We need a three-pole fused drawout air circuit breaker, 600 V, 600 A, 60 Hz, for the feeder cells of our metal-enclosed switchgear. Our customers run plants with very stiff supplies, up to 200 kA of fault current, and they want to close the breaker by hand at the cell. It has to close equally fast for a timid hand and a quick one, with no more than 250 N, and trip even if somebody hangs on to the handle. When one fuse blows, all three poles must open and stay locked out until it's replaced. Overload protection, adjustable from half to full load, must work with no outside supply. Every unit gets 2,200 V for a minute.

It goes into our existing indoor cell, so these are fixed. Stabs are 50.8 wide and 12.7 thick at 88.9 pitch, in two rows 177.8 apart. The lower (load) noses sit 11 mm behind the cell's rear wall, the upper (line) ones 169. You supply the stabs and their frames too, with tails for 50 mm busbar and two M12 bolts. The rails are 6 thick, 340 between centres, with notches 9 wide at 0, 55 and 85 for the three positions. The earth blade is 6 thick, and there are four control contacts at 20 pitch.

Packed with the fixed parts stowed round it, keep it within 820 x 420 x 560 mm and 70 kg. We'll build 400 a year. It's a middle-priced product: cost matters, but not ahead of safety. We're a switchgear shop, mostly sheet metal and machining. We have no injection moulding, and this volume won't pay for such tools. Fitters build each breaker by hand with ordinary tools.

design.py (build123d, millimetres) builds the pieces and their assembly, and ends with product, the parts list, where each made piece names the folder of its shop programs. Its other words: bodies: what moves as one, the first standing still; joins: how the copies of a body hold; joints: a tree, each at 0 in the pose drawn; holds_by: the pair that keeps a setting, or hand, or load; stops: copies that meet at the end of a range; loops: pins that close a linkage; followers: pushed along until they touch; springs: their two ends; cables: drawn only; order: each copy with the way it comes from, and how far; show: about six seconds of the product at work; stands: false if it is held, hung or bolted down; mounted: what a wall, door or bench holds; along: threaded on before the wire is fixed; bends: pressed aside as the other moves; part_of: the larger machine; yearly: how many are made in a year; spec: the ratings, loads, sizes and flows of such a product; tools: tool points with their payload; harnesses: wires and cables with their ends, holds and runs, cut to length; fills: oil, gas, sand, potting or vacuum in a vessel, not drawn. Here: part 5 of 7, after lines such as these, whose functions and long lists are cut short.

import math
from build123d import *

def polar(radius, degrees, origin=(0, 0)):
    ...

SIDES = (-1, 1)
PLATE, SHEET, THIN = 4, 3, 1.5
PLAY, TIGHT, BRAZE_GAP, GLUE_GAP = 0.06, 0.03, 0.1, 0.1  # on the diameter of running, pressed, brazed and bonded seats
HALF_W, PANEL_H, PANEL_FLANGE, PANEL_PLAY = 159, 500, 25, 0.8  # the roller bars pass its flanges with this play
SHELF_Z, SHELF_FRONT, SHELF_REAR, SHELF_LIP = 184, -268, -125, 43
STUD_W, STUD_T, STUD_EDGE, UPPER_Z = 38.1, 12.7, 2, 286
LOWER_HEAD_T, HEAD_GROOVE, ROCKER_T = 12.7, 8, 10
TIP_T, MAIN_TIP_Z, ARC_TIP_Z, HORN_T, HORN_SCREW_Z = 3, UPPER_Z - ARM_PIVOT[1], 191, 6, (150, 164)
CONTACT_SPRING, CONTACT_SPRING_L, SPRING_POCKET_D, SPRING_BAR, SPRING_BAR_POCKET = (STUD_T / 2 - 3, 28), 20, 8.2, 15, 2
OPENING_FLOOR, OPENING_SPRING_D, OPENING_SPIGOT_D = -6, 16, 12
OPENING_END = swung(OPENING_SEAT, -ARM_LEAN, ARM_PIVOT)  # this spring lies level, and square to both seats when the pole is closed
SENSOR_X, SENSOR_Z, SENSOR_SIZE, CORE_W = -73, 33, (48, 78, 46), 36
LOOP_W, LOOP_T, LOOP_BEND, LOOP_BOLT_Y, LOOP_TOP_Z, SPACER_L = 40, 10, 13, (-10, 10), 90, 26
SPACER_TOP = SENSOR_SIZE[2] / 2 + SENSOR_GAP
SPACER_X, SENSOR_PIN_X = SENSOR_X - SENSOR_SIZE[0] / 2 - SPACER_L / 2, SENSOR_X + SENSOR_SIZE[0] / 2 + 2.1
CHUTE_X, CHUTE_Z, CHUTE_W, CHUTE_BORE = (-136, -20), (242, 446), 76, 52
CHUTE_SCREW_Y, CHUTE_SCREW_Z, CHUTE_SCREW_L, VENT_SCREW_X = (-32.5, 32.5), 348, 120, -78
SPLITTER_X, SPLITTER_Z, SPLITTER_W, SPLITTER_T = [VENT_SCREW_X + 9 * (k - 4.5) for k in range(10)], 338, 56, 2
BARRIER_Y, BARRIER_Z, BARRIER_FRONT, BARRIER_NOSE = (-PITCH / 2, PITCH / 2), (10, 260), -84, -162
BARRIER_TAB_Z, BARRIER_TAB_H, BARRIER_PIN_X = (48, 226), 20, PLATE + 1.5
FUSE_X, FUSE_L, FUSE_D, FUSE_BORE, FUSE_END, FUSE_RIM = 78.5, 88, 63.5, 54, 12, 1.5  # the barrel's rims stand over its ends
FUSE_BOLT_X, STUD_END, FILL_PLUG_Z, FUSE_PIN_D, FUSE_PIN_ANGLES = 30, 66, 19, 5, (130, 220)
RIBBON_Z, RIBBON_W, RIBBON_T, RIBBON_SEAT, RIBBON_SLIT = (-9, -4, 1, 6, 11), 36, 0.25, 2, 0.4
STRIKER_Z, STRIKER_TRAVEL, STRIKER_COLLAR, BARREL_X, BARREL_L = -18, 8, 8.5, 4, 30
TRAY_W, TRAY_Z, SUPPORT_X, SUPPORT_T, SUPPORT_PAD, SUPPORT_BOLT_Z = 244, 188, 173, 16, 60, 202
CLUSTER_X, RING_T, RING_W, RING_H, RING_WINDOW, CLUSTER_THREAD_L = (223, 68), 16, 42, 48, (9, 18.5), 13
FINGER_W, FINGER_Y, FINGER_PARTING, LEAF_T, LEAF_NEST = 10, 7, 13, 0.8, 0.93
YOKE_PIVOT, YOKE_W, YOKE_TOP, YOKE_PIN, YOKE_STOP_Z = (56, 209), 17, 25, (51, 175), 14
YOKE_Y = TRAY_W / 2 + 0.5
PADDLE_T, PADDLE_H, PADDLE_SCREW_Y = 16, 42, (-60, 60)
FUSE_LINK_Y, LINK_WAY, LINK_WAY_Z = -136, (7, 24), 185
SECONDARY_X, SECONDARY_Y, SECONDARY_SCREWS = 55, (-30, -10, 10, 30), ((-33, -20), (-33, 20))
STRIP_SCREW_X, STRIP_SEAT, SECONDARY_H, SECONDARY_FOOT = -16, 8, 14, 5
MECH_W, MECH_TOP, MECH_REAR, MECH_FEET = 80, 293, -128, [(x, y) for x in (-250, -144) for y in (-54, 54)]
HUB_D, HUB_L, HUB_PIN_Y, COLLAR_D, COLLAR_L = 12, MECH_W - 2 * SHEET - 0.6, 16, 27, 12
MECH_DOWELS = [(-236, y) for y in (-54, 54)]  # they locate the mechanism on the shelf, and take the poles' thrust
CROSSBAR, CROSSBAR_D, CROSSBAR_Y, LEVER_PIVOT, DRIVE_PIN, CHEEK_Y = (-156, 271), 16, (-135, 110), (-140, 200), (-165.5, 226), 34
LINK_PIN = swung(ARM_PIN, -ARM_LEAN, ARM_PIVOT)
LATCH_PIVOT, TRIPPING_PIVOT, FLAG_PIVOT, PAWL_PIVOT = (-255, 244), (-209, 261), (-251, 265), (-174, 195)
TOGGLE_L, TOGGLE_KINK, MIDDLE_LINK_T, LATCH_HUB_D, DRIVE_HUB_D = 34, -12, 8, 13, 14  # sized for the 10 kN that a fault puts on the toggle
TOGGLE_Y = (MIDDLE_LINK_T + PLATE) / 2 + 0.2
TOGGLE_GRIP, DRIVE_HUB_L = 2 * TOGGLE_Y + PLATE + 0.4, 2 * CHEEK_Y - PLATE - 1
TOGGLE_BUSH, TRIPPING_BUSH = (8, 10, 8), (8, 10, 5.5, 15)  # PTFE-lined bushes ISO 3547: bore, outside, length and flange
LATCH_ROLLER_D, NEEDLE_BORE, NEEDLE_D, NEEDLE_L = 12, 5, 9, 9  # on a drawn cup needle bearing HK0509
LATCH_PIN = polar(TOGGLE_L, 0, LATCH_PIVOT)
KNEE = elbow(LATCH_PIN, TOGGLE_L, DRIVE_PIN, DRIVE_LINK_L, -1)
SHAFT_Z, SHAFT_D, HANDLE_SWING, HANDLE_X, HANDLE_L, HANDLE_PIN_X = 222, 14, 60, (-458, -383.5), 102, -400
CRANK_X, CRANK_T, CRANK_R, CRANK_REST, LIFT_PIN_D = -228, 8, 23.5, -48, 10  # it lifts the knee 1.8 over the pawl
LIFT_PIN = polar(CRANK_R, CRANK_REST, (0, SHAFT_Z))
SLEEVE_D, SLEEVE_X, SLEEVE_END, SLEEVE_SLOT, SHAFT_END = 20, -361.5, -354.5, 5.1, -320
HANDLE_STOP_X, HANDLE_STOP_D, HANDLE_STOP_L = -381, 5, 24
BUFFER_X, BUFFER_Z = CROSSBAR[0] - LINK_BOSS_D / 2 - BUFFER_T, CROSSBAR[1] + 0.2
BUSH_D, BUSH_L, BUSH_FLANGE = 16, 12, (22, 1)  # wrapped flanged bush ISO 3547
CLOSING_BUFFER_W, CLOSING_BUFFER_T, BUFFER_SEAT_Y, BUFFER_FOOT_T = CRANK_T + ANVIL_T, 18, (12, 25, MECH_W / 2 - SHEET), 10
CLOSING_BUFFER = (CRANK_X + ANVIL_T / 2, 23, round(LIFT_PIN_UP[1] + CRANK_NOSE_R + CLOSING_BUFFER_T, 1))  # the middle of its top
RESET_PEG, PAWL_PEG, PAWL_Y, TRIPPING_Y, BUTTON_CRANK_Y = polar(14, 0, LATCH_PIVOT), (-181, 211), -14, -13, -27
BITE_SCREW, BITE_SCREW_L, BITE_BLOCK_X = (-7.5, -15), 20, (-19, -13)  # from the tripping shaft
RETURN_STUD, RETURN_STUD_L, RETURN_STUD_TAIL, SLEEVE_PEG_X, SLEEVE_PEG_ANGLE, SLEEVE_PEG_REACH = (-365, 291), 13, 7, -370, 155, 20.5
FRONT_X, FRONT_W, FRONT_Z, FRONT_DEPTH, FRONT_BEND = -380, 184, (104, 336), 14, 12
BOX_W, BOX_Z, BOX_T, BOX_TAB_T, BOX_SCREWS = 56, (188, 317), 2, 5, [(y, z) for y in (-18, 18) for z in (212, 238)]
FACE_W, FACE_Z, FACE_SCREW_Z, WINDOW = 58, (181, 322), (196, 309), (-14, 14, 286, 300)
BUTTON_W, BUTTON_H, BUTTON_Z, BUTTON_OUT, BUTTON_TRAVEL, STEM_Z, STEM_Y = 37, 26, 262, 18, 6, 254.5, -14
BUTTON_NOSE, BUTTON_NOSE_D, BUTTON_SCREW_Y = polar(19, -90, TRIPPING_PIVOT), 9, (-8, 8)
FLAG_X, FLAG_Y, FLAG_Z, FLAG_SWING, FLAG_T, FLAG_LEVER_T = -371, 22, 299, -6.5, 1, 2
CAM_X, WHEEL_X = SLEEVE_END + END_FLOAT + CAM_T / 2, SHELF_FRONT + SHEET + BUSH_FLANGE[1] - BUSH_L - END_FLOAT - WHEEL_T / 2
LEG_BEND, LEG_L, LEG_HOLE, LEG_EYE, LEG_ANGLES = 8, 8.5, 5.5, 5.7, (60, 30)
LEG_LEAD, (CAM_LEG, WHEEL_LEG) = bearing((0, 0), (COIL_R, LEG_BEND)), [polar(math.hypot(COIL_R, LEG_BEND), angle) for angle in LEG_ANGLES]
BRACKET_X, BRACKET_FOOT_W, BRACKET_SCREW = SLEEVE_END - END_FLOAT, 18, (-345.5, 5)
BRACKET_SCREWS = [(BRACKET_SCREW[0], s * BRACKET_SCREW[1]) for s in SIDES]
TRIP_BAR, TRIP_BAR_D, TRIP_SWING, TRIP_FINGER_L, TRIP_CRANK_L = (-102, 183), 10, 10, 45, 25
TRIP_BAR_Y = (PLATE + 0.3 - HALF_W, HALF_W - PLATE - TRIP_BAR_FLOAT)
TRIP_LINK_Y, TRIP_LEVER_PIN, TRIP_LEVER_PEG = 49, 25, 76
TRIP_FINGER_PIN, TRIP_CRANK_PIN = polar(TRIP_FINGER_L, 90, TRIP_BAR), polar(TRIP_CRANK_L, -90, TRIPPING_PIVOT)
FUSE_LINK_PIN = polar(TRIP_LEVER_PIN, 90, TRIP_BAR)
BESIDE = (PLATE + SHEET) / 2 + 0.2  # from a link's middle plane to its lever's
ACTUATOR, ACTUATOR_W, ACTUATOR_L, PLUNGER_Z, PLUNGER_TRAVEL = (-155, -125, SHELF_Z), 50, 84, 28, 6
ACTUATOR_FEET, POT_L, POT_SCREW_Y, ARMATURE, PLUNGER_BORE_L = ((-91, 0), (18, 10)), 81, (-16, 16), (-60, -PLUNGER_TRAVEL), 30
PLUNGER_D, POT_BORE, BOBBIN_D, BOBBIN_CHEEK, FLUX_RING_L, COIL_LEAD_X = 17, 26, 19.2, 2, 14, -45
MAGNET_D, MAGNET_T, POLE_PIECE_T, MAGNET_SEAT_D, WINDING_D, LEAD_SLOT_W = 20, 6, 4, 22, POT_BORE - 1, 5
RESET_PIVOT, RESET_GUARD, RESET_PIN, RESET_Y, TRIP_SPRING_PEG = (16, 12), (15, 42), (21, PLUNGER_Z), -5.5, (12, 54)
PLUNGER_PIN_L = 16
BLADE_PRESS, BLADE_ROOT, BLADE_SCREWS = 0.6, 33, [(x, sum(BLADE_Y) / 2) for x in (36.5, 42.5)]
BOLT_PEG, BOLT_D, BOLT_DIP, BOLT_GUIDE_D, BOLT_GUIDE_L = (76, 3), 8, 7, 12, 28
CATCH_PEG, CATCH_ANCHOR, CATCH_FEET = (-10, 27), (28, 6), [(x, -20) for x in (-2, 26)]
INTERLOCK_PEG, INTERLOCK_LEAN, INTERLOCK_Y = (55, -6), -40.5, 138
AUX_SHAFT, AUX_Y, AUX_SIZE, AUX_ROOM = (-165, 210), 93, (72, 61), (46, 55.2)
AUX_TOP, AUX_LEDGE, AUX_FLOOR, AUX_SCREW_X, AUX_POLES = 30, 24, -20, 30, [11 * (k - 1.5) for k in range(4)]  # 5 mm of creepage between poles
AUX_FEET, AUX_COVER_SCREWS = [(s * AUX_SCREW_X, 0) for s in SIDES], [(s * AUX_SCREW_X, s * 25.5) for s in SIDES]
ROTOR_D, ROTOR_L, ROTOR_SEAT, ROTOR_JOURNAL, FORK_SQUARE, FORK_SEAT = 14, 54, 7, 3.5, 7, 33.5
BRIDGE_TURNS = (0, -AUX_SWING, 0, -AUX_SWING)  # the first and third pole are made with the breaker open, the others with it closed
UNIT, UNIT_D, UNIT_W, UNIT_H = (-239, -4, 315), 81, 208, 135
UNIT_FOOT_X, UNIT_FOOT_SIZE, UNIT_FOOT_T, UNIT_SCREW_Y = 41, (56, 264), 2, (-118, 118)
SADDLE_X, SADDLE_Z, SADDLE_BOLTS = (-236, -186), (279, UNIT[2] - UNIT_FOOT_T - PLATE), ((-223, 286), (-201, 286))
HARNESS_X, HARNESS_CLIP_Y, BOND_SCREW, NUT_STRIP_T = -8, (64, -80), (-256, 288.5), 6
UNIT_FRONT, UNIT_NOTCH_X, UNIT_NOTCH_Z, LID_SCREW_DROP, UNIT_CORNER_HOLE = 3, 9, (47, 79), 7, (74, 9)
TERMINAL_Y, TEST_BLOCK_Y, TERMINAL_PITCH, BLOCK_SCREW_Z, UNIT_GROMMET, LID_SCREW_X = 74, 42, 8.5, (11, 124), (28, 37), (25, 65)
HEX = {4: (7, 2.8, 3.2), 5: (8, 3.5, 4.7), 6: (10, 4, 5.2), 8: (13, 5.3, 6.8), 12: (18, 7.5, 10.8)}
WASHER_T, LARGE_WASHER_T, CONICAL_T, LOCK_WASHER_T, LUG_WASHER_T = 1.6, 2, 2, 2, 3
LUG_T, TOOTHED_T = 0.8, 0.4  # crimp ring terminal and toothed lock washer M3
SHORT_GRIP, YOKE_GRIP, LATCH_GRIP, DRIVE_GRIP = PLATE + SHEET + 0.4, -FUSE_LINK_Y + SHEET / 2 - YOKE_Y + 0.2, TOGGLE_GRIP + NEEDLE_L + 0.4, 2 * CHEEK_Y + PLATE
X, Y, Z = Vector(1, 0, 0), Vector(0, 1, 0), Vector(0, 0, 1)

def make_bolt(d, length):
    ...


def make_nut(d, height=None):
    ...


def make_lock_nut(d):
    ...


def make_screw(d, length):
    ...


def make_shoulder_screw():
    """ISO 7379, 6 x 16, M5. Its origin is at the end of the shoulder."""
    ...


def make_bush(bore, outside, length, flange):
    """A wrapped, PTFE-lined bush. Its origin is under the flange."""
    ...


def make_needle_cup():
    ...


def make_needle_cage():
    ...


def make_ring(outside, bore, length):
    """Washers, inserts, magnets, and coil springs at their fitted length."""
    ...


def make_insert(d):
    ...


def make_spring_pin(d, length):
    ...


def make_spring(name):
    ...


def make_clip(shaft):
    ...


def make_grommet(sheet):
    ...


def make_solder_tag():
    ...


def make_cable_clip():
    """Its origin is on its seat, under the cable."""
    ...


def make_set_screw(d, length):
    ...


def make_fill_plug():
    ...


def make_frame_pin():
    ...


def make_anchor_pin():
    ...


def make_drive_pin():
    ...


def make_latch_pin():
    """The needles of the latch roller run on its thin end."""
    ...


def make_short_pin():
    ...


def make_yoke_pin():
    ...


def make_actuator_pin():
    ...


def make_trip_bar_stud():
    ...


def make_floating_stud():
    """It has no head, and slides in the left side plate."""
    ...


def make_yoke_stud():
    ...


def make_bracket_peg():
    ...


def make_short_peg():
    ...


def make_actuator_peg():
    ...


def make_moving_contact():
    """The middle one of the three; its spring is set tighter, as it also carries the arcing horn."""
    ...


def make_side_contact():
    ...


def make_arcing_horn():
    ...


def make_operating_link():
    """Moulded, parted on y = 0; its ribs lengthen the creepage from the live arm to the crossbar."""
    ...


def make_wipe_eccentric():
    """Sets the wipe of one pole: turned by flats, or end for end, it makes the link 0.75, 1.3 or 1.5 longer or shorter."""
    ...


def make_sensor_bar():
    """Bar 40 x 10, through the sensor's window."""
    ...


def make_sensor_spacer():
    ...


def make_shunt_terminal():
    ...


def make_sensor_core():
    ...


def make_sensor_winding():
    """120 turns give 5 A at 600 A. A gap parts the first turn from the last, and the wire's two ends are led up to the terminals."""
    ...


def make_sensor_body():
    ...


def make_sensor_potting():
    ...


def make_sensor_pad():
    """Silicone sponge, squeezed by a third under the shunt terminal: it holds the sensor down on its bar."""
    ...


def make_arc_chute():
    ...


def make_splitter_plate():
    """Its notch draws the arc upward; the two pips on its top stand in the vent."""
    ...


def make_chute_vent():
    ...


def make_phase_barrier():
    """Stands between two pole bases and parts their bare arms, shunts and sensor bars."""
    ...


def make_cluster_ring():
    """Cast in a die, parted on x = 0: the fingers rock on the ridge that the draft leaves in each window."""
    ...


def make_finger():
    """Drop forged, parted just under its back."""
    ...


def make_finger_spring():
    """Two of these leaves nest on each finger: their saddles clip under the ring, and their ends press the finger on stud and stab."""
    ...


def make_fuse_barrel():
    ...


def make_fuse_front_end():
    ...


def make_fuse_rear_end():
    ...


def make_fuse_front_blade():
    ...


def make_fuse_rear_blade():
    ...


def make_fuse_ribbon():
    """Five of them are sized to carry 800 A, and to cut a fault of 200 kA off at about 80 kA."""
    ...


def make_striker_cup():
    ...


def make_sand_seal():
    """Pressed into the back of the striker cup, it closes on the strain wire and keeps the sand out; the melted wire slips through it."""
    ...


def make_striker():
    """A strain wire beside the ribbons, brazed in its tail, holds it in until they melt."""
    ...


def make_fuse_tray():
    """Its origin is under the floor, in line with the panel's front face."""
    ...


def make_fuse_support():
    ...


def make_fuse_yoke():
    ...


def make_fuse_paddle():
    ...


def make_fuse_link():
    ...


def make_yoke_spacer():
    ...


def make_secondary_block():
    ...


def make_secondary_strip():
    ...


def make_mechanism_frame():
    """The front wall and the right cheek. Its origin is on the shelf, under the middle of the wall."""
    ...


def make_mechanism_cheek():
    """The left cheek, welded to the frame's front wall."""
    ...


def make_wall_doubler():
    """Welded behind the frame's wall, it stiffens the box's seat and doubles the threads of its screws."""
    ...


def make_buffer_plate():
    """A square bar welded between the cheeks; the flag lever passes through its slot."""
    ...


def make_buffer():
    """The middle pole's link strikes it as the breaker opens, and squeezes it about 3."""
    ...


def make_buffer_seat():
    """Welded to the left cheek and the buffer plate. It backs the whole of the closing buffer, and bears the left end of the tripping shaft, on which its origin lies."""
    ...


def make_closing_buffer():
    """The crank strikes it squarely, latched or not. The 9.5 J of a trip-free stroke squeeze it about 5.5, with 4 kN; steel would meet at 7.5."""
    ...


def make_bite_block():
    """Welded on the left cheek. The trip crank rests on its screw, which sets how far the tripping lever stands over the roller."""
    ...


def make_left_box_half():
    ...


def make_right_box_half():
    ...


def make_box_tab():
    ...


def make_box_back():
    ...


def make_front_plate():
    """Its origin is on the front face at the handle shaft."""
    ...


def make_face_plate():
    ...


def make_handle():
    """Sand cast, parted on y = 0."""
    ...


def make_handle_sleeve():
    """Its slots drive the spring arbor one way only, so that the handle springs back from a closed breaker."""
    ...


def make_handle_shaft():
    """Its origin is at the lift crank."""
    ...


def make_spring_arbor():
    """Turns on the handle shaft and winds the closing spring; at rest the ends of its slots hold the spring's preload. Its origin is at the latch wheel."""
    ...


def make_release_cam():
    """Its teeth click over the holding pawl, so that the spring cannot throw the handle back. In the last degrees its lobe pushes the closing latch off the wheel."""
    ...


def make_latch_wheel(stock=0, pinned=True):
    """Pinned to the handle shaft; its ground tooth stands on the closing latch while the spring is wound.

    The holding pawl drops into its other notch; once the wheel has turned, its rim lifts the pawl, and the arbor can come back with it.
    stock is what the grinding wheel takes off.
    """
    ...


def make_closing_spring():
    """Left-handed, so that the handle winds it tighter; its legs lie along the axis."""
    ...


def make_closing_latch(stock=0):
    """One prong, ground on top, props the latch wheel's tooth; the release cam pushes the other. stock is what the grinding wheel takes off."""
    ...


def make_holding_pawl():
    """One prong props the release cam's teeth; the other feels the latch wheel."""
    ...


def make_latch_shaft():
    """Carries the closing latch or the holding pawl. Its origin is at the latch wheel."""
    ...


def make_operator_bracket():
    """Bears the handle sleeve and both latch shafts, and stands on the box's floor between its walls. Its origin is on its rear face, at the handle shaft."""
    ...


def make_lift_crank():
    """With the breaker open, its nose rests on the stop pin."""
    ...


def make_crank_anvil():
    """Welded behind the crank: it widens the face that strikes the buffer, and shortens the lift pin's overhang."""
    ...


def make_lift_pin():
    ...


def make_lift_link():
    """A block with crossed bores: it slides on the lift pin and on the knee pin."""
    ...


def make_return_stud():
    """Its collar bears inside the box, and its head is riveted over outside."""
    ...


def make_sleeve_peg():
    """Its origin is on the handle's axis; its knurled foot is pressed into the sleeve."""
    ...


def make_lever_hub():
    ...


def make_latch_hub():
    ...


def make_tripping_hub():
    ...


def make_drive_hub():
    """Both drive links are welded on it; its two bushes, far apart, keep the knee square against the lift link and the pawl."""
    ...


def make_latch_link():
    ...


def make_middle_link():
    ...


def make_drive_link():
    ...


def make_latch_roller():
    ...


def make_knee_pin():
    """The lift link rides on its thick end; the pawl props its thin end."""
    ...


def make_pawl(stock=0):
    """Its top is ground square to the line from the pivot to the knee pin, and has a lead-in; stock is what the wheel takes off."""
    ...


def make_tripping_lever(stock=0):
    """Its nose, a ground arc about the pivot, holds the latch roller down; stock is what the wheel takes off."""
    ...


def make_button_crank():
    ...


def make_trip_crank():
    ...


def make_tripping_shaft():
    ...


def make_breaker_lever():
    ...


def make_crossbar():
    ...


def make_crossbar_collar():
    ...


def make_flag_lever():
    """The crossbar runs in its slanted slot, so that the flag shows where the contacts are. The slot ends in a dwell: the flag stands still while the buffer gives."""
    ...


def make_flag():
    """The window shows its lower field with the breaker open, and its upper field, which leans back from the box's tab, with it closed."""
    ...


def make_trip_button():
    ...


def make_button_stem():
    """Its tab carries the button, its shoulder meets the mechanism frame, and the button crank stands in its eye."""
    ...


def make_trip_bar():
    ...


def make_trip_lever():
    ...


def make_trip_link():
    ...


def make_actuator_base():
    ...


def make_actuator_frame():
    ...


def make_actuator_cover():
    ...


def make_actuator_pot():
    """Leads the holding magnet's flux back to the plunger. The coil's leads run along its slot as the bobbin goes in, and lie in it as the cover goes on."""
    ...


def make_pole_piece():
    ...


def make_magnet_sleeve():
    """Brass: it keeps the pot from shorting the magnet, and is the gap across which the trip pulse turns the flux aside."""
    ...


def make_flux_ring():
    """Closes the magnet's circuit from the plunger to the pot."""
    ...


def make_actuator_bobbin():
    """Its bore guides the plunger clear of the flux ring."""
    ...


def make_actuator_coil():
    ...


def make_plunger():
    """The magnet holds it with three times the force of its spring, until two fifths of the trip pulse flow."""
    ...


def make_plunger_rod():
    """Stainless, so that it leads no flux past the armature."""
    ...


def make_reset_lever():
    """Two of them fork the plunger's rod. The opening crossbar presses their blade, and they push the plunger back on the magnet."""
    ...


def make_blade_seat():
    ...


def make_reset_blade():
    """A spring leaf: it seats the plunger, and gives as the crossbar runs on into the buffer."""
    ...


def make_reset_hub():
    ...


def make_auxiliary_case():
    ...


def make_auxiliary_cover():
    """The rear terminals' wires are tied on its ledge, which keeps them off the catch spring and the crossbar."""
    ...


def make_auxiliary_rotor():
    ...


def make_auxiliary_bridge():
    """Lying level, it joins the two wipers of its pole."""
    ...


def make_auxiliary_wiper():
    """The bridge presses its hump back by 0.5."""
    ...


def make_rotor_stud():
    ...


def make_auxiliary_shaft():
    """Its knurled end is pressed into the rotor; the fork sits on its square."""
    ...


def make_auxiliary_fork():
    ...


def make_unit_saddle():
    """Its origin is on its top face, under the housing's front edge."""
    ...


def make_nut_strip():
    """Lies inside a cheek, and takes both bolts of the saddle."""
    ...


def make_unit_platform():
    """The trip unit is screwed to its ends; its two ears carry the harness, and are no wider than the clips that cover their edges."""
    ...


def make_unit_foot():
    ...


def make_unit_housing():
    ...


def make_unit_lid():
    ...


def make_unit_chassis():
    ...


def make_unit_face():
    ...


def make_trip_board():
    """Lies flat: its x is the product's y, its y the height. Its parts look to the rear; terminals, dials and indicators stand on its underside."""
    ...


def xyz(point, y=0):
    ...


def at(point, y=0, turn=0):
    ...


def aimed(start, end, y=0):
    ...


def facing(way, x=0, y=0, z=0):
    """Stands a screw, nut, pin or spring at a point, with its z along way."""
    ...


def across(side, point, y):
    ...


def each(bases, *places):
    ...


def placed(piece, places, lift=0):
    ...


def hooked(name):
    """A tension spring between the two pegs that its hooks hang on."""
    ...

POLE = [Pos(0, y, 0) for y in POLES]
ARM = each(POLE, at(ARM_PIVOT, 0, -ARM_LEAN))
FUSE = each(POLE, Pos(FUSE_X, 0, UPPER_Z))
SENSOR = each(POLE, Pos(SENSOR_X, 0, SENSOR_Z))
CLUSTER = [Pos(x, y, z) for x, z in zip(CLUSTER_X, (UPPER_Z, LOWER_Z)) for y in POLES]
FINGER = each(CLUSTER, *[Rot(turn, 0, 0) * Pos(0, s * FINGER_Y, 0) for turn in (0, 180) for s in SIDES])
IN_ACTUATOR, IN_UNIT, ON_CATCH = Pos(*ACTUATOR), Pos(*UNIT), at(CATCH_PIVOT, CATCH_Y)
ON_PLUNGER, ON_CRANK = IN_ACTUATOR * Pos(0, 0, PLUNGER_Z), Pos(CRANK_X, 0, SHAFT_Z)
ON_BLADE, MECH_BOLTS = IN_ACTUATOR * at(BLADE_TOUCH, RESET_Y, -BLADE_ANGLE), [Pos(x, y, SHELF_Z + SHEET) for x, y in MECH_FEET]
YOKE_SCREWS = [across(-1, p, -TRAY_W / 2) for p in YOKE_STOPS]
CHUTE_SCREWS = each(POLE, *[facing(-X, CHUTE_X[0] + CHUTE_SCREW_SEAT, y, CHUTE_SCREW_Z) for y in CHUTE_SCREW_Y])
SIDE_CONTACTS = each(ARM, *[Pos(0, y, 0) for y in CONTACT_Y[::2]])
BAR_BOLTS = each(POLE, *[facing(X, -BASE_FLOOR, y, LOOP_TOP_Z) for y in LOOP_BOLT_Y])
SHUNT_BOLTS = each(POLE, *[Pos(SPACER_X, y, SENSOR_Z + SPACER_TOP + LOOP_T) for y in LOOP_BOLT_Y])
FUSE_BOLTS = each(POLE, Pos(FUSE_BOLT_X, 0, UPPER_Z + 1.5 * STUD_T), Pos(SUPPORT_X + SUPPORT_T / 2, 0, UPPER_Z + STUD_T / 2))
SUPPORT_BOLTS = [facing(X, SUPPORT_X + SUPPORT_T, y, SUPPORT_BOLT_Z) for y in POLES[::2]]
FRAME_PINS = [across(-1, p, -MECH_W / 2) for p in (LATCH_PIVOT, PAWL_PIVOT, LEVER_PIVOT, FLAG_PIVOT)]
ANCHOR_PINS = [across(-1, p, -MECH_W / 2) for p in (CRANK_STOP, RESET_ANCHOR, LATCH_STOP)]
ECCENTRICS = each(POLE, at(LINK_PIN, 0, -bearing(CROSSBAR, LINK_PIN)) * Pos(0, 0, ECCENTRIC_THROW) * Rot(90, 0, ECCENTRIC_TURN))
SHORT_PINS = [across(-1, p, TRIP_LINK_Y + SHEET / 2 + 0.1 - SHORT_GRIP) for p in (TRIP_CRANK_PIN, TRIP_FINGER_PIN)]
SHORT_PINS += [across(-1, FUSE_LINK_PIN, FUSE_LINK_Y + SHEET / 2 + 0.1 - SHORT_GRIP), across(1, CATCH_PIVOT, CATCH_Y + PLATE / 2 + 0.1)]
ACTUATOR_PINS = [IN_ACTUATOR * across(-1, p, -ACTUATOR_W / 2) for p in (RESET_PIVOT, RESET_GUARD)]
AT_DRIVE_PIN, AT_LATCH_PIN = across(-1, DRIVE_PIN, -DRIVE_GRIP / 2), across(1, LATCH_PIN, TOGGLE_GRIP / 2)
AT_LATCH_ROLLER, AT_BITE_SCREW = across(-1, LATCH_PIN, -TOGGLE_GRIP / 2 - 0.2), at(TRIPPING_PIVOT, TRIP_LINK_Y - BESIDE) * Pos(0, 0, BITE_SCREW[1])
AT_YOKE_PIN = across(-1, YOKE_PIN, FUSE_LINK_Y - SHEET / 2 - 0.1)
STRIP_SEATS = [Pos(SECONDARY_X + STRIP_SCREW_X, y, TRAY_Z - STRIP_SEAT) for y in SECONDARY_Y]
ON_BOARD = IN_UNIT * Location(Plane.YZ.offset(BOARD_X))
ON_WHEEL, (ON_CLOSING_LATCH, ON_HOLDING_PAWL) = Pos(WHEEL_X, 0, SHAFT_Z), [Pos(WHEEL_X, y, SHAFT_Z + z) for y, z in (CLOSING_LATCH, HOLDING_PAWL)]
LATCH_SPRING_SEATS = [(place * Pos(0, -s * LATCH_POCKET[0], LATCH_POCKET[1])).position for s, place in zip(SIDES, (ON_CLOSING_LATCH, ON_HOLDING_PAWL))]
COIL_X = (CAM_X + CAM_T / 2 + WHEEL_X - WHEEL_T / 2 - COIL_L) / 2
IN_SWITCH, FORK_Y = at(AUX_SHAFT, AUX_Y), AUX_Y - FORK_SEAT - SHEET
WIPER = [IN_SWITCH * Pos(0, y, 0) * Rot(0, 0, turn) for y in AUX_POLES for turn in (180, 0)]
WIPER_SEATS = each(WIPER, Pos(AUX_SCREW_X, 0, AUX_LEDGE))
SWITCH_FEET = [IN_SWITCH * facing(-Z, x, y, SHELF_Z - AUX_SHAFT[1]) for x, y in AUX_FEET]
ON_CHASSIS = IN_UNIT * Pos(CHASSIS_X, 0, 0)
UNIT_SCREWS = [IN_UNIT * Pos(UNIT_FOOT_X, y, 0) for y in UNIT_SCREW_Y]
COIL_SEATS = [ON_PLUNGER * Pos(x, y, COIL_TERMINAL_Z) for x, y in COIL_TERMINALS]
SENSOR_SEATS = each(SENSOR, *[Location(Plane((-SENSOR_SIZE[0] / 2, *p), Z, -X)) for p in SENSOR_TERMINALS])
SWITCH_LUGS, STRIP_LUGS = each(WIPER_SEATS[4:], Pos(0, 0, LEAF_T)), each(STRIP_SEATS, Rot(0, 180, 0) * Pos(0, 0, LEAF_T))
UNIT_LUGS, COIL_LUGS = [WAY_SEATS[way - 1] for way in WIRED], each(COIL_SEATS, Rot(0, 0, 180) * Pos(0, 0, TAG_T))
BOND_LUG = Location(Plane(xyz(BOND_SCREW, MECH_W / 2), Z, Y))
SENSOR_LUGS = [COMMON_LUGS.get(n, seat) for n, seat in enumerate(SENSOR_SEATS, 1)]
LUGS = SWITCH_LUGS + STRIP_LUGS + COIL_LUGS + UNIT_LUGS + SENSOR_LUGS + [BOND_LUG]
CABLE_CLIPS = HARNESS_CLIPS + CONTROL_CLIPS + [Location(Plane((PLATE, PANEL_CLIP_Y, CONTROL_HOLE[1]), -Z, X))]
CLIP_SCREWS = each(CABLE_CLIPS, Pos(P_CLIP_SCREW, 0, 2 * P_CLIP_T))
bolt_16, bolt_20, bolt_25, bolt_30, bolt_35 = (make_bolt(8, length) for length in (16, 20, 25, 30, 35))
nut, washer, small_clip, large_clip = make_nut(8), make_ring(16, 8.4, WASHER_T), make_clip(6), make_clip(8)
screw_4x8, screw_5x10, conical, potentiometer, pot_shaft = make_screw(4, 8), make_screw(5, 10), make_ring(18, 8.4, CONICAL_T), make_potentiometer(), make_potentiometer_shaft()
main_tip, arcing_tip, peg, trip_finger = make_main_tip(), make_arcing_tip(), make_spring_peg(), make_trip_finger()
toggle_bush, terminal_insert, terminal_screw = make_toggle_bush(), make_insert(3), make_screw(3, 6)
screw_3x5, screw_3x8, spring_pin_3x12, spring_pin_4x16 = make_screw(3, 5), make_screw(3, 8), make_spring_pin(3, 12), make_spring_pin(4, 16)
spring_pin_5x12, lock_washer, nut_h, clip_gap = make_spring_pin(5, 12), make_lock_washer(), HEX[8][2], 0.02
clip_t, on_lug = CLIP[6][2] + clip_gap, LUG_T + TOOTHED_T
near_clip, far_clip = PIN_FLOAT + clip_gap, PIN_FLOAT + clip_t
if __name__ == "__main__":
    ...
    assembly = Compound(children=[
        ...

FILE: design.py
        *placed(make_moving_contact(), ARM),  # Moving contact
        *placed(make_side_contact(), SIDE_CONTACTS),  # Side contact
        *placed(make_arcing_horn(), each(ARM, Pos(-STUD_T / 2, 0, ARC_TIP_Z))),  # Arcing horn
        *placed(make_screw(5, 16), each(ARM, *[facing(-X, -STUD_T / 2 - HORN_T, 0, z) for z in HORN_SCREW_Z])),  # Horn screw
        *placed(make_spring("Contact spring"), each(ARM, facing(X, *xyz(CONTACT_SPRING)))),  # Contact spring
        *placed(make_spring("Side spring"), each(SIDE_CONTACTS, facing(X, *xyz(CONTACT_SPRING)))),  # Side spring
        *placed(make_spring("Opening spring"), each(POLE, facing(-X, OPENING_FLOOR, 0, OPENING_END[1]))),  # Opening spring
        *placed(make_operating_link(), each(POLE, aimed(CROSSBAR, LINK_PIN))),  # Operating link
        *placed(make_wipe_eccentric(), ECCENTRICS),  # Wipe eccentric
        *placed(make_sensor_bar(), POLE, SENSOR_Z),  # Sensor bar
        *placed(washer, BAR_BOLTS),  # Bar head washer
        *placed(conical, BAR_BOLTS, -LOWER_HEAD_T - LOOP_T - CONICAL_T),  # Bar washer
        *placed(bolt_35, BAR_BOLTS, WASHER_T),  # Bar bolt
        *placed(nut, BAR_BOLTS, -LOWER_HEAD_T - LOOP_T - CONICAL_T - nut_h),  # Bar nut
        *placed(make_sensor_core(), SENSOR),  # Sensor core
        *placed(make_sensor_winding(), SENSOR),  # Sensor winding
        *placed(make_sensor_body(), SENSOR),  # Sensor body
        *placed(make_sensor_potting(), SENSOR),  # Sensor potting
        *placed(terminal_insert, SENSOR_SEATS),  # Sensor insert
        *placed(terminal_screw, SENSOR_LUGS, on_lug),  # Sensor terminal screw
        *placed(make_sensor_pad(), SENSOR, SENSOR_SIZE[2] / 2),  # Sensor pad
        *placed(make_sensor_spacer(), each(POLE, Pos(SPACER_X, 0, SENSOR_Z))),  # Sensor spacer
        *placed(make_shunt_terminal(), each(POLE, Pos(SPACER_X, 0, SENSOR_Z + SPACER_TOP))),  # Shunt terminal
        *placed(spring_pin_4x16, each(POLE, Pos(SENSOR_PIN_X, 0, SENSOR_Z + SPACER_TOP + LOOP_T))),  # Sensor pin
        *placed(conical, SHUNT_BOLTS),  # Shunt washer
        *placed(make_bolt(8, 50), SHUNT_BOLTS, CONICAL_T),  # Shunt bolt
        *placed(nut, SHUNT_BOLTS, -1.5 * LOOP_T - SPACER_TOP - nut_h),  # Shunt nut
        *placed(make_arc_chute(), each(POLE, Pos(CHUTE_X[1], 0, CHUTE_Z[1]))),  # Arc chute
        *placed(make_splitter_plate(), each(POLE, *[Pos(x, 0, SPLITTER_Z) for x in SPLITTER_X])),  # Splitter plate
        *placed(make_chute_vent(), each(POLE, Pos(VENT_SCREW_X, 0, CHUTE_Z[1]))),  # Chute vent
        *placed(make_screw(3.5, 13), each(POLE, *[Pos(VENT_SCREW_X, y, CHUTE_Z[1] + SHEET) for y in CHUTE_SCREW_Y])),  # Vent screw
        *placed(make_ring(10, 5.3, 1), CHUTE_SCREWS),  # Chute washer
        *placed(make_bolt(5, CHUTE_SCREW_L), CHUTE_SCREWS, 1),  # Chute screw
        *placed(make_phase_barrier(), [Pos(0, y, 0) for y in BARRIER_Y]),  # Phase barrier
        *placed(spring_pin_3x12, [facing(Y, BARRIER_PIN_X, y + 6, z) for y in BARRIER_Y for z in BARRIER_TAB_Z]),  # Barrier pin

        *placed(make_cluster_ring(), CLUSTER),  # Cluster ring
        *placed(make_finger(), FINGER),  # Finger
        *placed(make_finger_spring(), each(FINGER, Pos(0, 0, -LEAF_NEST), Pos(0, 0, 0))),  # Finger spring
        *placed(make_shoulder_screw(), each(CLUSTER, facing(X, -RING_T / 2))),  # Cluster screw
        *placed(make_fuse_barrel(), FUSE),  # Fuse barrel
        *placed(make_fuse_front_end(), FUSE),  # Fuse front end
        *placed(make_fuse_rear_end(), each(FUSE, Pos(FUSE_L - FUSE_END, 0, 0))),  # Fuse rear end
        *placed(make_fuse_front_blade(), FUSE, STUD_T),  # Fuse front blade
        *placed(make_fuse_rear_blade(), each(FUSE, Pos(FUSE_L, 0, 0))),  # Fuse rear blade
        *placed(make_fuse_ribbon(), each(FUSE, *[Pos(FUSE_L / 2, 0, z) for z in RIBBON_Z])),  # Fuse ribbon
        *placed(spring_pin_5x12, each(FUSE, *[Pos(x, 0, 0) * Rot(a, 0, 0) for x, a in zip((FUSE_END / 2, FUSE_L - FUSE_END / 2), FUSE_PIN_ANGLES)]), FUSE_D / 2),  # Fuse pin
        *placed(make_fill_plug(), each(FUSE, facing(X, FUSE_L - 1.5, 0, FILL_PLUG_Z))),  # Fill plug
        *placed(make_striker_cup(), each(FUSE, Pos(BARREL_X, 0, STRIKER_Z))),  # Striker cup
        *placed(make_sand_seal(), each(FUSE, facing(X, BARREL_X + BARREL_L, 0, STRIKER_Z))),  # Sand seal
        *placed(make_striker(), each(FUSE, Pos(BARREL_X, 0, STRIKER_Z))),  # Striker
        *placed(make_spring("Striker spring"), each(FUSE, facing(X, BARREL_X + STRIKER_TRAVEL + 2, 0, STRIKER_Z))),  # Striker spring
        *placed(conical, FUSE_BOLTS[::2]),  # Front fuse washer
        *placed(conical, FUSE_BOLTS[::2], -2 * STUD_T - CONICAL_T),  # Front fuse washer
        *placed(lock_washer, FUSE_BOLTS[::2], CONICAL_T),  # Fuse lock washer
        *placed(make_bolt(8, 40), FUSE_BOLTS[::2], CONICAL_T + LOCK_WASHER_T),  # Front fuse bolt
        *placed(nut, FUSE_BOLTS[::2], -2 * STUD_T - CONICAL_T - nut_h),  # Front fuse nut
        *placed(washer, FUSE_BOLTS[1::2]),  # Rear fuse washer
        *placed(bolt_35, FUSE_BOLTS[1::2], WASHER_T),  # Rear fuse bolt
        Pos(0, 0, TRAY_Z) * make_fuse_tray(),  # Fuse tray-1
        Pos(SUPPORT_X, 0, TRAY_Z) * make_fuse_support(),  # Fuse support-1
        *placed(washer, SUPPORT_BOLTS),  # Support washer
        *placed(bolt_30, SUPPORT_BOLTS, WASHER_T),  # Support bolt
        *placed(nut, SUPPORT_BOLTS, -SUPPORT_T - SHEET - nut_h),  # Support nut
        at(YOKE_PIVOT) * make_fuse_yoke(),  # Fuse yoke-1
        *placed(make_yoke_stud(), [across(s, YOKE_PIVOT, s * (YOKE_Y + SHEET + 0.2)) for s in SIDES]),  # Yoke stud
        *placed(make_screw(6, 10), YOKE_SCREWS),  # Yoke stop
        *placed(make_nut(6), YOKE_SCREWS, -SHEET - HEX[6][2]),  # Yoke stop nut
        at(YOKE_PIVOT) * Pos(0, 0, YOKE_TOP) * make_fuse_paddle(),  # Fuse paddle-1
        *placed(make_screw(5, 16), [at(YOKE_PIVOT) * facing(-Z, 0, y, YOKE_TOP - SHEET) for y in PADDLE_SCREW_Y]),  # Paddle screw
        aimed(FUSE_LINK_PIN, YOKE_PIN, FUSE_LINK_Y) * make_fuse_link(),  # Fuse link-1
        AT_YOKE_PIN * make_yoke_pin(),  # Yoke pin-1
        *placed(small_clip, [AT_YOKE_PIN], -YOKE_GRIP - clip_t),  # Yoke pin clip
        across(1, YOKE_PIN, FUSE_LINK_Y + SHEET / 2 + 0.1) * make_yoke_spacer(),  # Yoke spacer-1
        Pos(SECONDARY_X, 0, TRAY_Z) * make_secondary_block(),  # Secondary block-1
        *placed(screw_3x8, [facing(-Z, SECONDARY_X + x, y, TRAY_Z - SECONDARY_FOOT) for x, y in SECONDARY_SCREWS]),  # Secondary block screw
        *placed(terminal_insert, each(STRIP_SEATS, facing(-Z))),  # Strip insert
        *placed(make_secondary_strip(), STRIP_SEATS),  # Secondary strip
        *placed(terminal_screw, STRIP_LUGS, on_lug),  # Strip screw

        Pos(SHELF_FRONT, 0, SHELF_Z) * make_mechanism_frame(),  # Mechanism frame-1
        Pos(SHELF_FRONT, 0, SHELF_Z) * make_mechanism_cheek(),  # Mechanism cheek-1
        Pos(SHELF_FRONT + SHEET, 0, SHAFT_Z) * make_wall_doubler(),  # Wall doubler-1
        Pos(BUFFER_X, 0, BUFFER_Z) * make_buffer_plate(),  # Buffer plate-1
        Pos(BUFFER_X, 0, BUFFER_Z) * make_buffer(),  # Buffer-1
        at(TRIPPING_PIVOT) * make_buffer_seat(),  # Buffer seat-1
        Pos(*CLOSING_BUFFER) * make_closing_buffer(),  # Closing buffer-1
        AT_BITE_SCREW * make_bite_block(),  # Bite block-1
        AT_BITE_SCREW * facing(-X, BITE_SCREW[0] - BITE_SCREW_L) * make_set_screw(4, BITE_SCREW_L),  # Bite screw-1
        AT_BITE_SCREW * facing(-X, BITE_BLOCK_X[0]) * make_nut(4),  # Bite nut-1
        *placed(spring_pin_5x12, [Pos(x, y, SHELF_Z + SHEET + 2) for x, y in MECH_DOWELS]),  # Mechanism dowel
        *placed(make_bolt(6, 16), MECH_BOLTS),  # Mechanism bolt
        *placed(make_lock_nut(6), each(MECH_BOLTS, facing(-Z, z=-SHEET - PLATE))),  # Mechanism nut
        Pos(SHELF_FRONT, 0, BOX_Z[0]) * make_left_box_half(),  # Left box half-1
        Pos(SHELF_FRONT, 0, BOX_Z[0]) * make_right_box_half(),  # Right box half-1
        *placed(make_box_tab(), [Pos(FRONT_X + THIN, 0, z) * Rot(turn, 0, 0) for z, turn in zip(FACE_SCREW_Z, (180, 0))]),  # Box tab
        Pos(SHELF_FRONT, 0, SHAFT_Z) * make_box_back(),  # Box back-1
        *placed(screw_5x10, [facing(-X, SHELF_FRONT - SHEET, *p) for p in BOX_SCREWS]),  # Box screw
        Pos(FRONT_X, 0, SHAFT_Z) * make_front_plate(),  # Front plate-1
        Pos(FRONT_X - SHEET, 0, SHAFT_Z) * make_face_plate(),  # Face plate-1
        *placed(screw_5x10, [facing(-X, FRONT_X - SHEET, 0, z) for z in FACE_SCREW_Z]),  # Face screw
        Pos(HANDLE_X[0], 0, SHAFT_Z) * make_handle(),  # Handle-1
        facing(Y, HANDLE_PIN_X, 12, SHAFT_Z) * make_spring_pin(5, 24),  # Handle pin-1
        Pos(SLEEVE_X, 0, SHAFT_Z) * make_handle_sleeve(),  # Handle sleeve-1
        Pos(HANDLE_STOP_X, 0, SHAFT_Z + HANDLE_STOP_L / 2) * Rot(0, 0, 90) * make_spring_pin(HANDLE_STOP_D, HANDLE_STOP_L),  # Handle stop pin-1
        Pos(SLEEVE_X, 0, SHAFT_Z + SLEEVE_D / 2) * make_spring_pin(5, SLEEVE_D),  # Driving pin-1
        ON_WHEEL * make_spring_arbor(),  # Spring arbor-1
        Pos(CAM_X, 0, SHAFT_Z) * make_release_cam(),  # Release cam-1
        Location(Plane((COIL_X, 0, SHAFT_Z), (0, *polar(1, LEG_ANGLES[0] - LEG_LEAD)), X)) * make_closing_spring(),  # Closing spring-1
        ON_WHEEL * make_latch_wheel(),  # Latch wheel-1
        ON_WHEEL * Pos(0, 0, 18) * make_spring_pin(5, 36),  # Wheel pin-1
        ON_CLOSING_LATCH * make_closing_latch(),  # Closing latch-1
        ON_HOLDING_PAWL * make_holding_pawl(),  # Holding pawl-1
        *placed(make_latch_shaft(), [ON_CLOSING_LATCH, ON_HOLDING_PAWL]),  # Latch shaft
        *placed(make_spring("Latch spring"), [facing(s * Y, *seat) for s, seat in zip(SIDES, LATCH_SPRING_SEATS)]),  # Latch spring
        Pos(BRACKET_X, 0, SHAFT_Z) * make_operator_bracket(),  # Operator bracket-1
        *placed(make_screw(4, 6), [facing(-Z, x, y, BOX_Z[0]) for x, y in BRACKET_SCREWS]),  # Bracket screw
        ON_CRANK * make_handle_shaft(),  # Handle shaft-1
        facing(X, SHELF_FRONT + SHEET, 0, SHAFT_Z) * make_bush(SHAFT_D, BUSH_D, BUSH_L, BUSH_FLANGE[0]),  # Shaft bush-1
        ON_CRANK * make_lift_crank(),  # Lift crank-1
        Pos(CRANK_X, *LIFT_PIN) * make_lift_pin(),  # Lift pin-1
        Pos(CRANK_X + CRANK_T / 2, *LIFT_PIN) * make_crank_anvil(),  # Crank anvil-1
        Pos(KNEE[0], *LIFT_PIN) * make_lift_link(),  # Lift link-1
        across(-1, RETURN_STUD, -BOX_W / 2) * make_return_stud(),  # Return stud-1
        Pos(SLEEVE_PEG_X, 0, SHAFT_Z) * Rot(SLEEVE_PEG_ANGLE - 90, 0, 0) * make_sleeve_peg(),  # Sleeve peg-1
        ON_CATCH * across(-1, INTERLOCK_PEG, -PLATE / 2) * peg,  # Spring peg-1
        across(1, RESET_PEG, TOGGLE_Y + PLATE / 2) * peg,  # Spring peg-2
        across(-1, PAWL_PEG, PAWL_Y - PLATE / 2) * peg,  # Spring peg-3
        ON_CATCH * across(-1, CATCH_PEG, -PLATE / 2) * peg,  # Spring peg-4
        ON_CATCH * across(1, BOLT_PEG, PLATE / 2) * peg,  # Spring peg-5
        ON_CATCH * across(-1, CATCH_ANCHOR, -BESIDE - SHEET / 2) * make_bracket_peg(),  # Bracket peg-1
        hooked("Return spring"),  # Return spring-1
        hooked("Reset spring"),  # Reset spring-1
        hooked("Pawl spring"),  # Pawl spring-1
        hooked("Trip spring"),  # Trip spring-1
        hooked("Catch spring"),  # Catch spring-1
        *placed(make_frame_pin(), FRAME_PINS),  # Frame pin
        *placed(large_clip, FRAME_PINS, -MECH_W - far_clip),  # Frame pin clip
        *placed(large_clip, FRAME_PINS, near_clip),  # Frame pin clip
        *placed(make_anchor_pin(), ANCHOR_PINS),  # Anchor pin
        *placed(small_clip, ANCHOR_PINS, -MECH_W - far_clip),  # Anchor pin clip
        *placed(small_clip, ANCHOR_PINS, near_clip),  # Anchor pin clip
        *placed(make_lever_hub(), [at(p) for p in (PAWL_PIVOT, LEVER_PIVOT, FLAG_PIVOT)]),  # Lever hub
        at(LATCH_PIVOT) * make_latch_hub(),  # Latch hub-1
        *placed(make_latch_link(), [at(LATCH_PIVOT, s * TOGGLE_Y) for s in SIDES]),  # Latch link
        AT_LATCH_PIN * make_latch_pin(),  # Latch pin-1
        *placed(make_clip(NEEDLE_BORE), [AT_LATCH_PIN], -LATCH_GRIP - clip_t),  # Latch pin clip
        AT_LATCH_ROLLER * make_latch_roller(),  # Latch roller-1
        AT_LATCH_ROLLER * make_needle_cup(),  # Needle cup-1
        AT_LATCH_ROLLER * make_needle_cage(),  # Needle cage-1
        aimed(LATCH_PIN, KNEE) * make_middle_link(),  # Middle link-1
        at(KNEE) * make_knee_pin(),  # Knee pin-1
        across(1, KNEE, -TOGGLE_GRIP / 2 - clip_t) * large_clip,  # Knee pin clip-1
        *placed(make_drive_link(), [aimed(DRIVE_PIN, KNEE, s * TOGGLE_Y) for s in SIDES]),  # Drive link
        at(DRIVE_PIN) * make_drive_hub(),  # Drive hub-1
        *placed(toggle_bush, [across(1, p, -MIDDLE_LINK_T / 2) for p in (LATCH_PIN, KNEE)]),  # Toggle bush
        *placed(toggle_bush, [across(-s, DRIVE_PIN, s * DRIVE_HUB_L / 2) for s in SIDES]),  # Toggle bush
        AT_DRIVE_PIN * make_drive_pin(),  # Drive pin-1
        *placed(large_clip, [AT_DRIVE_PIN], -DRIVE_GRIP - far_clip),  # Drive pin clip
        *placed(large_clip, [AT_DRIVE_PIN], near_clip),  # Drive pin clip
        *placed(make_breaker_lever(), [at(LEVER_PIVOT, s * CHEEK_Y) for s in SIDES]),  # Breaker lever
        at(CROSSBAR) * make_crossbar(),  # Crossbar-1
        at(CROSSBAR, PLATE / 2 - CHEEK_Y) * make_crossbar_collar(),  # Crossbar collar-1
        at(CROSSBAR, PLATE / 2 - CHEEK_Y) * Pos(0, COLLAR_L / 2, (CROSSBAR_D - PLAY) / 2 + 6) * make_set_screw(5, 6),  # Collar screw-1
        at(PAWL_PIVOT, PAWL_Y) * make_pawl(),  # Pawl-1
        *placed(make_bush(*TRIPPING_BUSH), [across(1, TRIPPING_PIVOT, SHEET - MECH_W / 2), across(-1, TRIPPING_PIVOT, BUFFER_SEAT_Y[1])]),  # Tripping bush
        at(TRIPPING_PIVOT) * make_tripping_shaft(),  # Tripping shaft-1
        at(TRIPPING_PIVOT) * make_tripping_hub(),  # Tripping hub-1
        at(TRIPPING_PIVOT, HUB_PIN_Y) * Pos(0, 0, HUB_D / 2) * spring_pin_3x12,  # Tripping hub pin-1
        at(TRIPPING_PIVOT, TRIPPING_Y) * make_tripping_lever(),  # Tripping lever-1
        at(TRIPPING_PIVOT, BUTTON_CRANK_Y) * make_button_crank(),  # Button crank-1
        at(TRIPPING_PIVOT, TRIP_LINK_Y - BESIDE) * make_trip_crank(),  # Trip crank-1
        at(FLAG_PIVOT, FLAG_Y) * make_flag_lever(),  # Flag lever-1
        Pos(FLAG_X, 0, FLAG_Z) * make_flag(),  # Flag-1
        Pos(FRONT_X + THIN, 0, BUTTON_Z) * make_trip_button(),  # Trip button-1
        Pos(FRONT_X + THIN, 0, STEM_Z) * make_button_stem(),  # Button stem-1
        *placed(make_screw(4, 12), [facing(X, FRONT_X + THIN + SHEET, y, BUTTON_Z + 1) for y in BUTTON_SCREW_Y]),  # Button screw

        at(TRIP_BAR) * make_trip_bar(),  # Trip bar-1
        across(-1, TRIP_BAR, -HALF_W - 0.2) * make_trip_bar_stud(),  # Trip bar stud-1
        across(1, TRIP_BAR, TRIP_BAR_Y[1]) * make_floating_stud(),  # Floating stud-1
        at(TRIP_BAR, ACTUATOR[1]) * trip_finger,  # Trip finger-1
        at(TRIP_BAR, TRIP_LINK_Y - BESIDE) * trip_finger,  # Trip finger-2
        at(TRIP_BAR, INTERLOCK_Y, INTERLOCK_LEAN) * trip_finger,  # Trip finger-3
        at(TRIP_BAR, FUSE_LINK_Y - BESIDE) * make_trip_lever(),  # Trip lever-1
        at(TRIP_BAR) * facing(-Y, 0, FUSE_LINK_Y - BESIDE - PLATE / 2, TRIP_LEVER_PEG) * make_short_peg(),  # Short peg-1
        IN_ACTUATOR * across(1, TRIP_SPRING_PEG, SHEET - ACTUATOR_W / 2) * make_actuator_peg(),  # Actuator peg-1
        aimed(TRIP_CRANK_PIN, TRIP_FINGER_PIN, TRIP_LINK_Y) * make_trip_link(),  # Trip link-1
        *placed(make_short_pin(), SHORT_PINS),  # Short pin
        *placed(small_clip, SHORT_PINS, -SHORT_GRIP - clip_t),  # Short pin clip
        IN_ACTUATOR * make_actuator_base(),  # Actuator base-1
        IN_ACTUATOR * make_actuator_frame(),  # Actuator frame-1
        *placed(screw_4x8, [IN_ACTUATOR * facing(-Z, x, y, -PLATE) for x, y in ACTUATOR_FEET]),  # Actuator screw
        ON_PLUNGER * make_actuator_cover(),  # Actuator cover-1
        ON_PLUNGER * facing(-X, -ACTUATOR_L) * screw_4x8,  # Cover screw-1
        *placed(make_ring(4, 3, -6), COIL_SEATS),  # Coil insert
        *placed(make_solder_tag(), COIL_SEATS),  # Solder tag
        *placed(terminal_screw, COIL_LUGS, on_lug),  # Coil terminal screw
        ON_PLUNGER * make_actuator_pot(),  # Actuator pot-1
        *placed(screw_3x8, [ON_PLUNGER * facing(X, SHEET, y) for y in POT_SCREW_Y]),  # Pot screw
        ON_PLUNGER * facing(X, ARMATURE[0] - POLE_PIECE_T - MAGNET_T) * make_ring(MAGNET_D, 0, MAGNET_T),  # Holding magnet-1
        ON_PLUNGER * facing(-X, ARMATURE[0]) * make_magnet_sleeve(),  # Magnet sleeve-1
        ON_PLUNGER * facing(-X) * make_flux_ring(),  # Flux ring-1
        ON_PLUNGER * facing(-X, ARMATURE[0]) * make_pole_piece(),  # Pole piece-1
        ON_PLUNGER * make_actuator_bobbin(),  # Actuator bobbin-1
        ON_PLUNGER * facing(X, ARMATURE[0] + BOBBIN_CHEEK) * make_actuator_coil(),  # Actuator coil-1
        ON_PLUNGER * make_plunger(),  # Plunger-1
        ON_PLUNGER * make_plunger_rod(),  # Plunger rod-1
        ON_PLUNGER * facing(X, ARMATURE[0]) * make_spring("Plunger spring"),  # Plunger spring-1
        IN_ACTUATOR * across(-1, RESET_PIN, -PLUNGER_PIN_L / 2) * make_spring_pin(3, PLUNGER_PIN_L),  # Plunger pin-1
        *placed(make_reset_lever(), [IN_ACTUATOR * at(RESET_PIVOT, y) for y in (RESET_Y, -RESET_Y)]),  # Reset lever
        ON_BLADE * make_blade_seat(),  # Blade seat-1
        ON_BLADE * make_reset_blade(),  # Reset blade-1
        *placed(screw_3x5, [ON_BLADE * Pos(*p) for p in BLADE_SCREWS]),  # Blade screw
        IN_ACTUATOR * across(1, RESET_PIVOT, SHEET + 0.3 - ACTUATOR_W / 2) * make_reset_hub(),  # Reset hub-1
        *placed(make_actuator_pin(), ACTUATOR_PINS),  # Actuator pin
        *placed(small_clip, ACTUATOR_PINS, -ACTUATOR_W - far_clip),  # Actuator pin clip
        *placed(small_clip, ACTUATOR_PINS, near_clip),  # Actuator pin clip
        IN_SWITCH * make_auxiliary_case(),  # Auxiliary case-1
        IN_SWITCH * Pos(0, 0, AUX_TOP) * make_auxiliary_cover(),  # Auxiliary cover-1
        *placed(make_screw(2.9, 9.5), [IN_SWITCH * Pos(x, y, AUX_TOP + SHEET) for x, y in AUX_COVER_SCREWS]),  # Auxiliary cover screw
        IN_SWITCH * make_auxiliary_rotor(),  # Auxiliary rotor-1
        *placed(make_auxiliary_bridge(), [at(AUX_SHAFT, AUX_Y + y, turn) for y, turn in zip(AUX_POLES, BRIDGE_TURNS)]),  # Auxiliary bridge
        *placed(make_auxiliary_wiper(), WIPER),  # Auxiliary wiper
        *placed(terminal_insert, WIPER_SEATS),  # Wiper insert
        *placed(terminal_screw, WIPER_SEATS[:4], LEAF_T),  # Wiper screw
        *placed(terminal_screw, SWITCH_LUGS, on_lug),  # Wiper screw
        *placed(make_ring(6, 3.2, TOOTHED_T), LUGS, LUG_T),  # Terminal washer
        IN_SWITCH * facing(Y, 0, ROTOR_L / 2 + ROTOR_JOURNAL) * make_rotor_stud(),  # Rotor stud-1
        aimed(AUX_SHAFT, CROSSBAR, AUX_Y) * make_auxiliary_shaft(),  # Auxiliary shaft-1
        aimed(AUX_SHAFT, CROSSBAR, FORK_Y) * make_auxiliary_fork(),  # Auxiliary fork-1
        across(-1, AUX_SHAFT, FORK_Y) * make_ring(12, 4.3, 1),  # Fork washer-1
        across(-1, AUX_SHAFT, FORK_Y - 1) * screw_4x8,  # Fork screw-1
        *placed(make_insert(5), SWITCH_FEET),  # Switch insert
        *placed(make_screw(5, 12), SWITCH_FEET, PLATE),  # Switch screw

        Pos(UNIT[0], 0, SADDLE_Z[1]) * make_unit_saddle(),  # Unit saddle-1
        Pos(*UNIT[:2], SADDLE_Z[1]) * make_unit_platform(),  # Unit platform-1
        *placed(make_nut_strip(), [at(SADDLE_BOLTS[0], s * ((MECH_W - NUT_STRIP_T) / 2 - SHEET)) for s in SIDES]),  # Nut strip
        *placed(make_bolt(6, 12), [across(s, p, s * (MECH_W / 2 + SHEET)) for s in SIDES for p in SADDLE_BOLTS]),  # Saddle bolt
        BOND_LUG * Pos(0, 0, on_lug) * screw_3x5,  # Bonding screw-1
        *placed(make_cable_clip(), CABLE_CLIPS),  # Cable clip
        *placed(screw_4x8, CLIP_SCREWS[:-1]),  # Clip screw
        CLIP_SCREWS[-1] * make_screw(4, 6),  # Panel clip screw-1
        IN_UNIT * make_unit_housing(),  # Unit housing-1
        IN_UNIT * Pos(0, 0, -UNIT_FOOT_T) * make_unit_foot(),  # Unit foot-1
        *placed(make_screw(5, 12), UNIT_SCREWS),  # Housing screw
        *placed(make_nut(5), UNIT_SCREWS, -UNIT_FOOT_T - PLATE - HEX[5][2]),  # Housing nut
        IN_UNIT * Pos(0, 0, UNIT_H) * make_unit_lid(),  # Unit lid-1
        *placed(make_screw(2.9, 6.5), [IN_UNIT * facing(s * Y, x, s * UNIT_W / 2, UNIT_H - LID_SCREW_DROP) for s in SIDES for x in LID_SCREW_X]),  # Lid screw
        IN_UNIT * across(1, UNIT_GROMMET, UNIT_W / 2) * make_grommet(THIN),  # Unit grommet-1
        ON_CHASSIS * make_unit_chassis(),  # Unit chassis-1
        ON_CHASSIS * make_unit_face(),  # Unit face-1
        ON_BOARD * make_trip_board(),  # Trip board-1
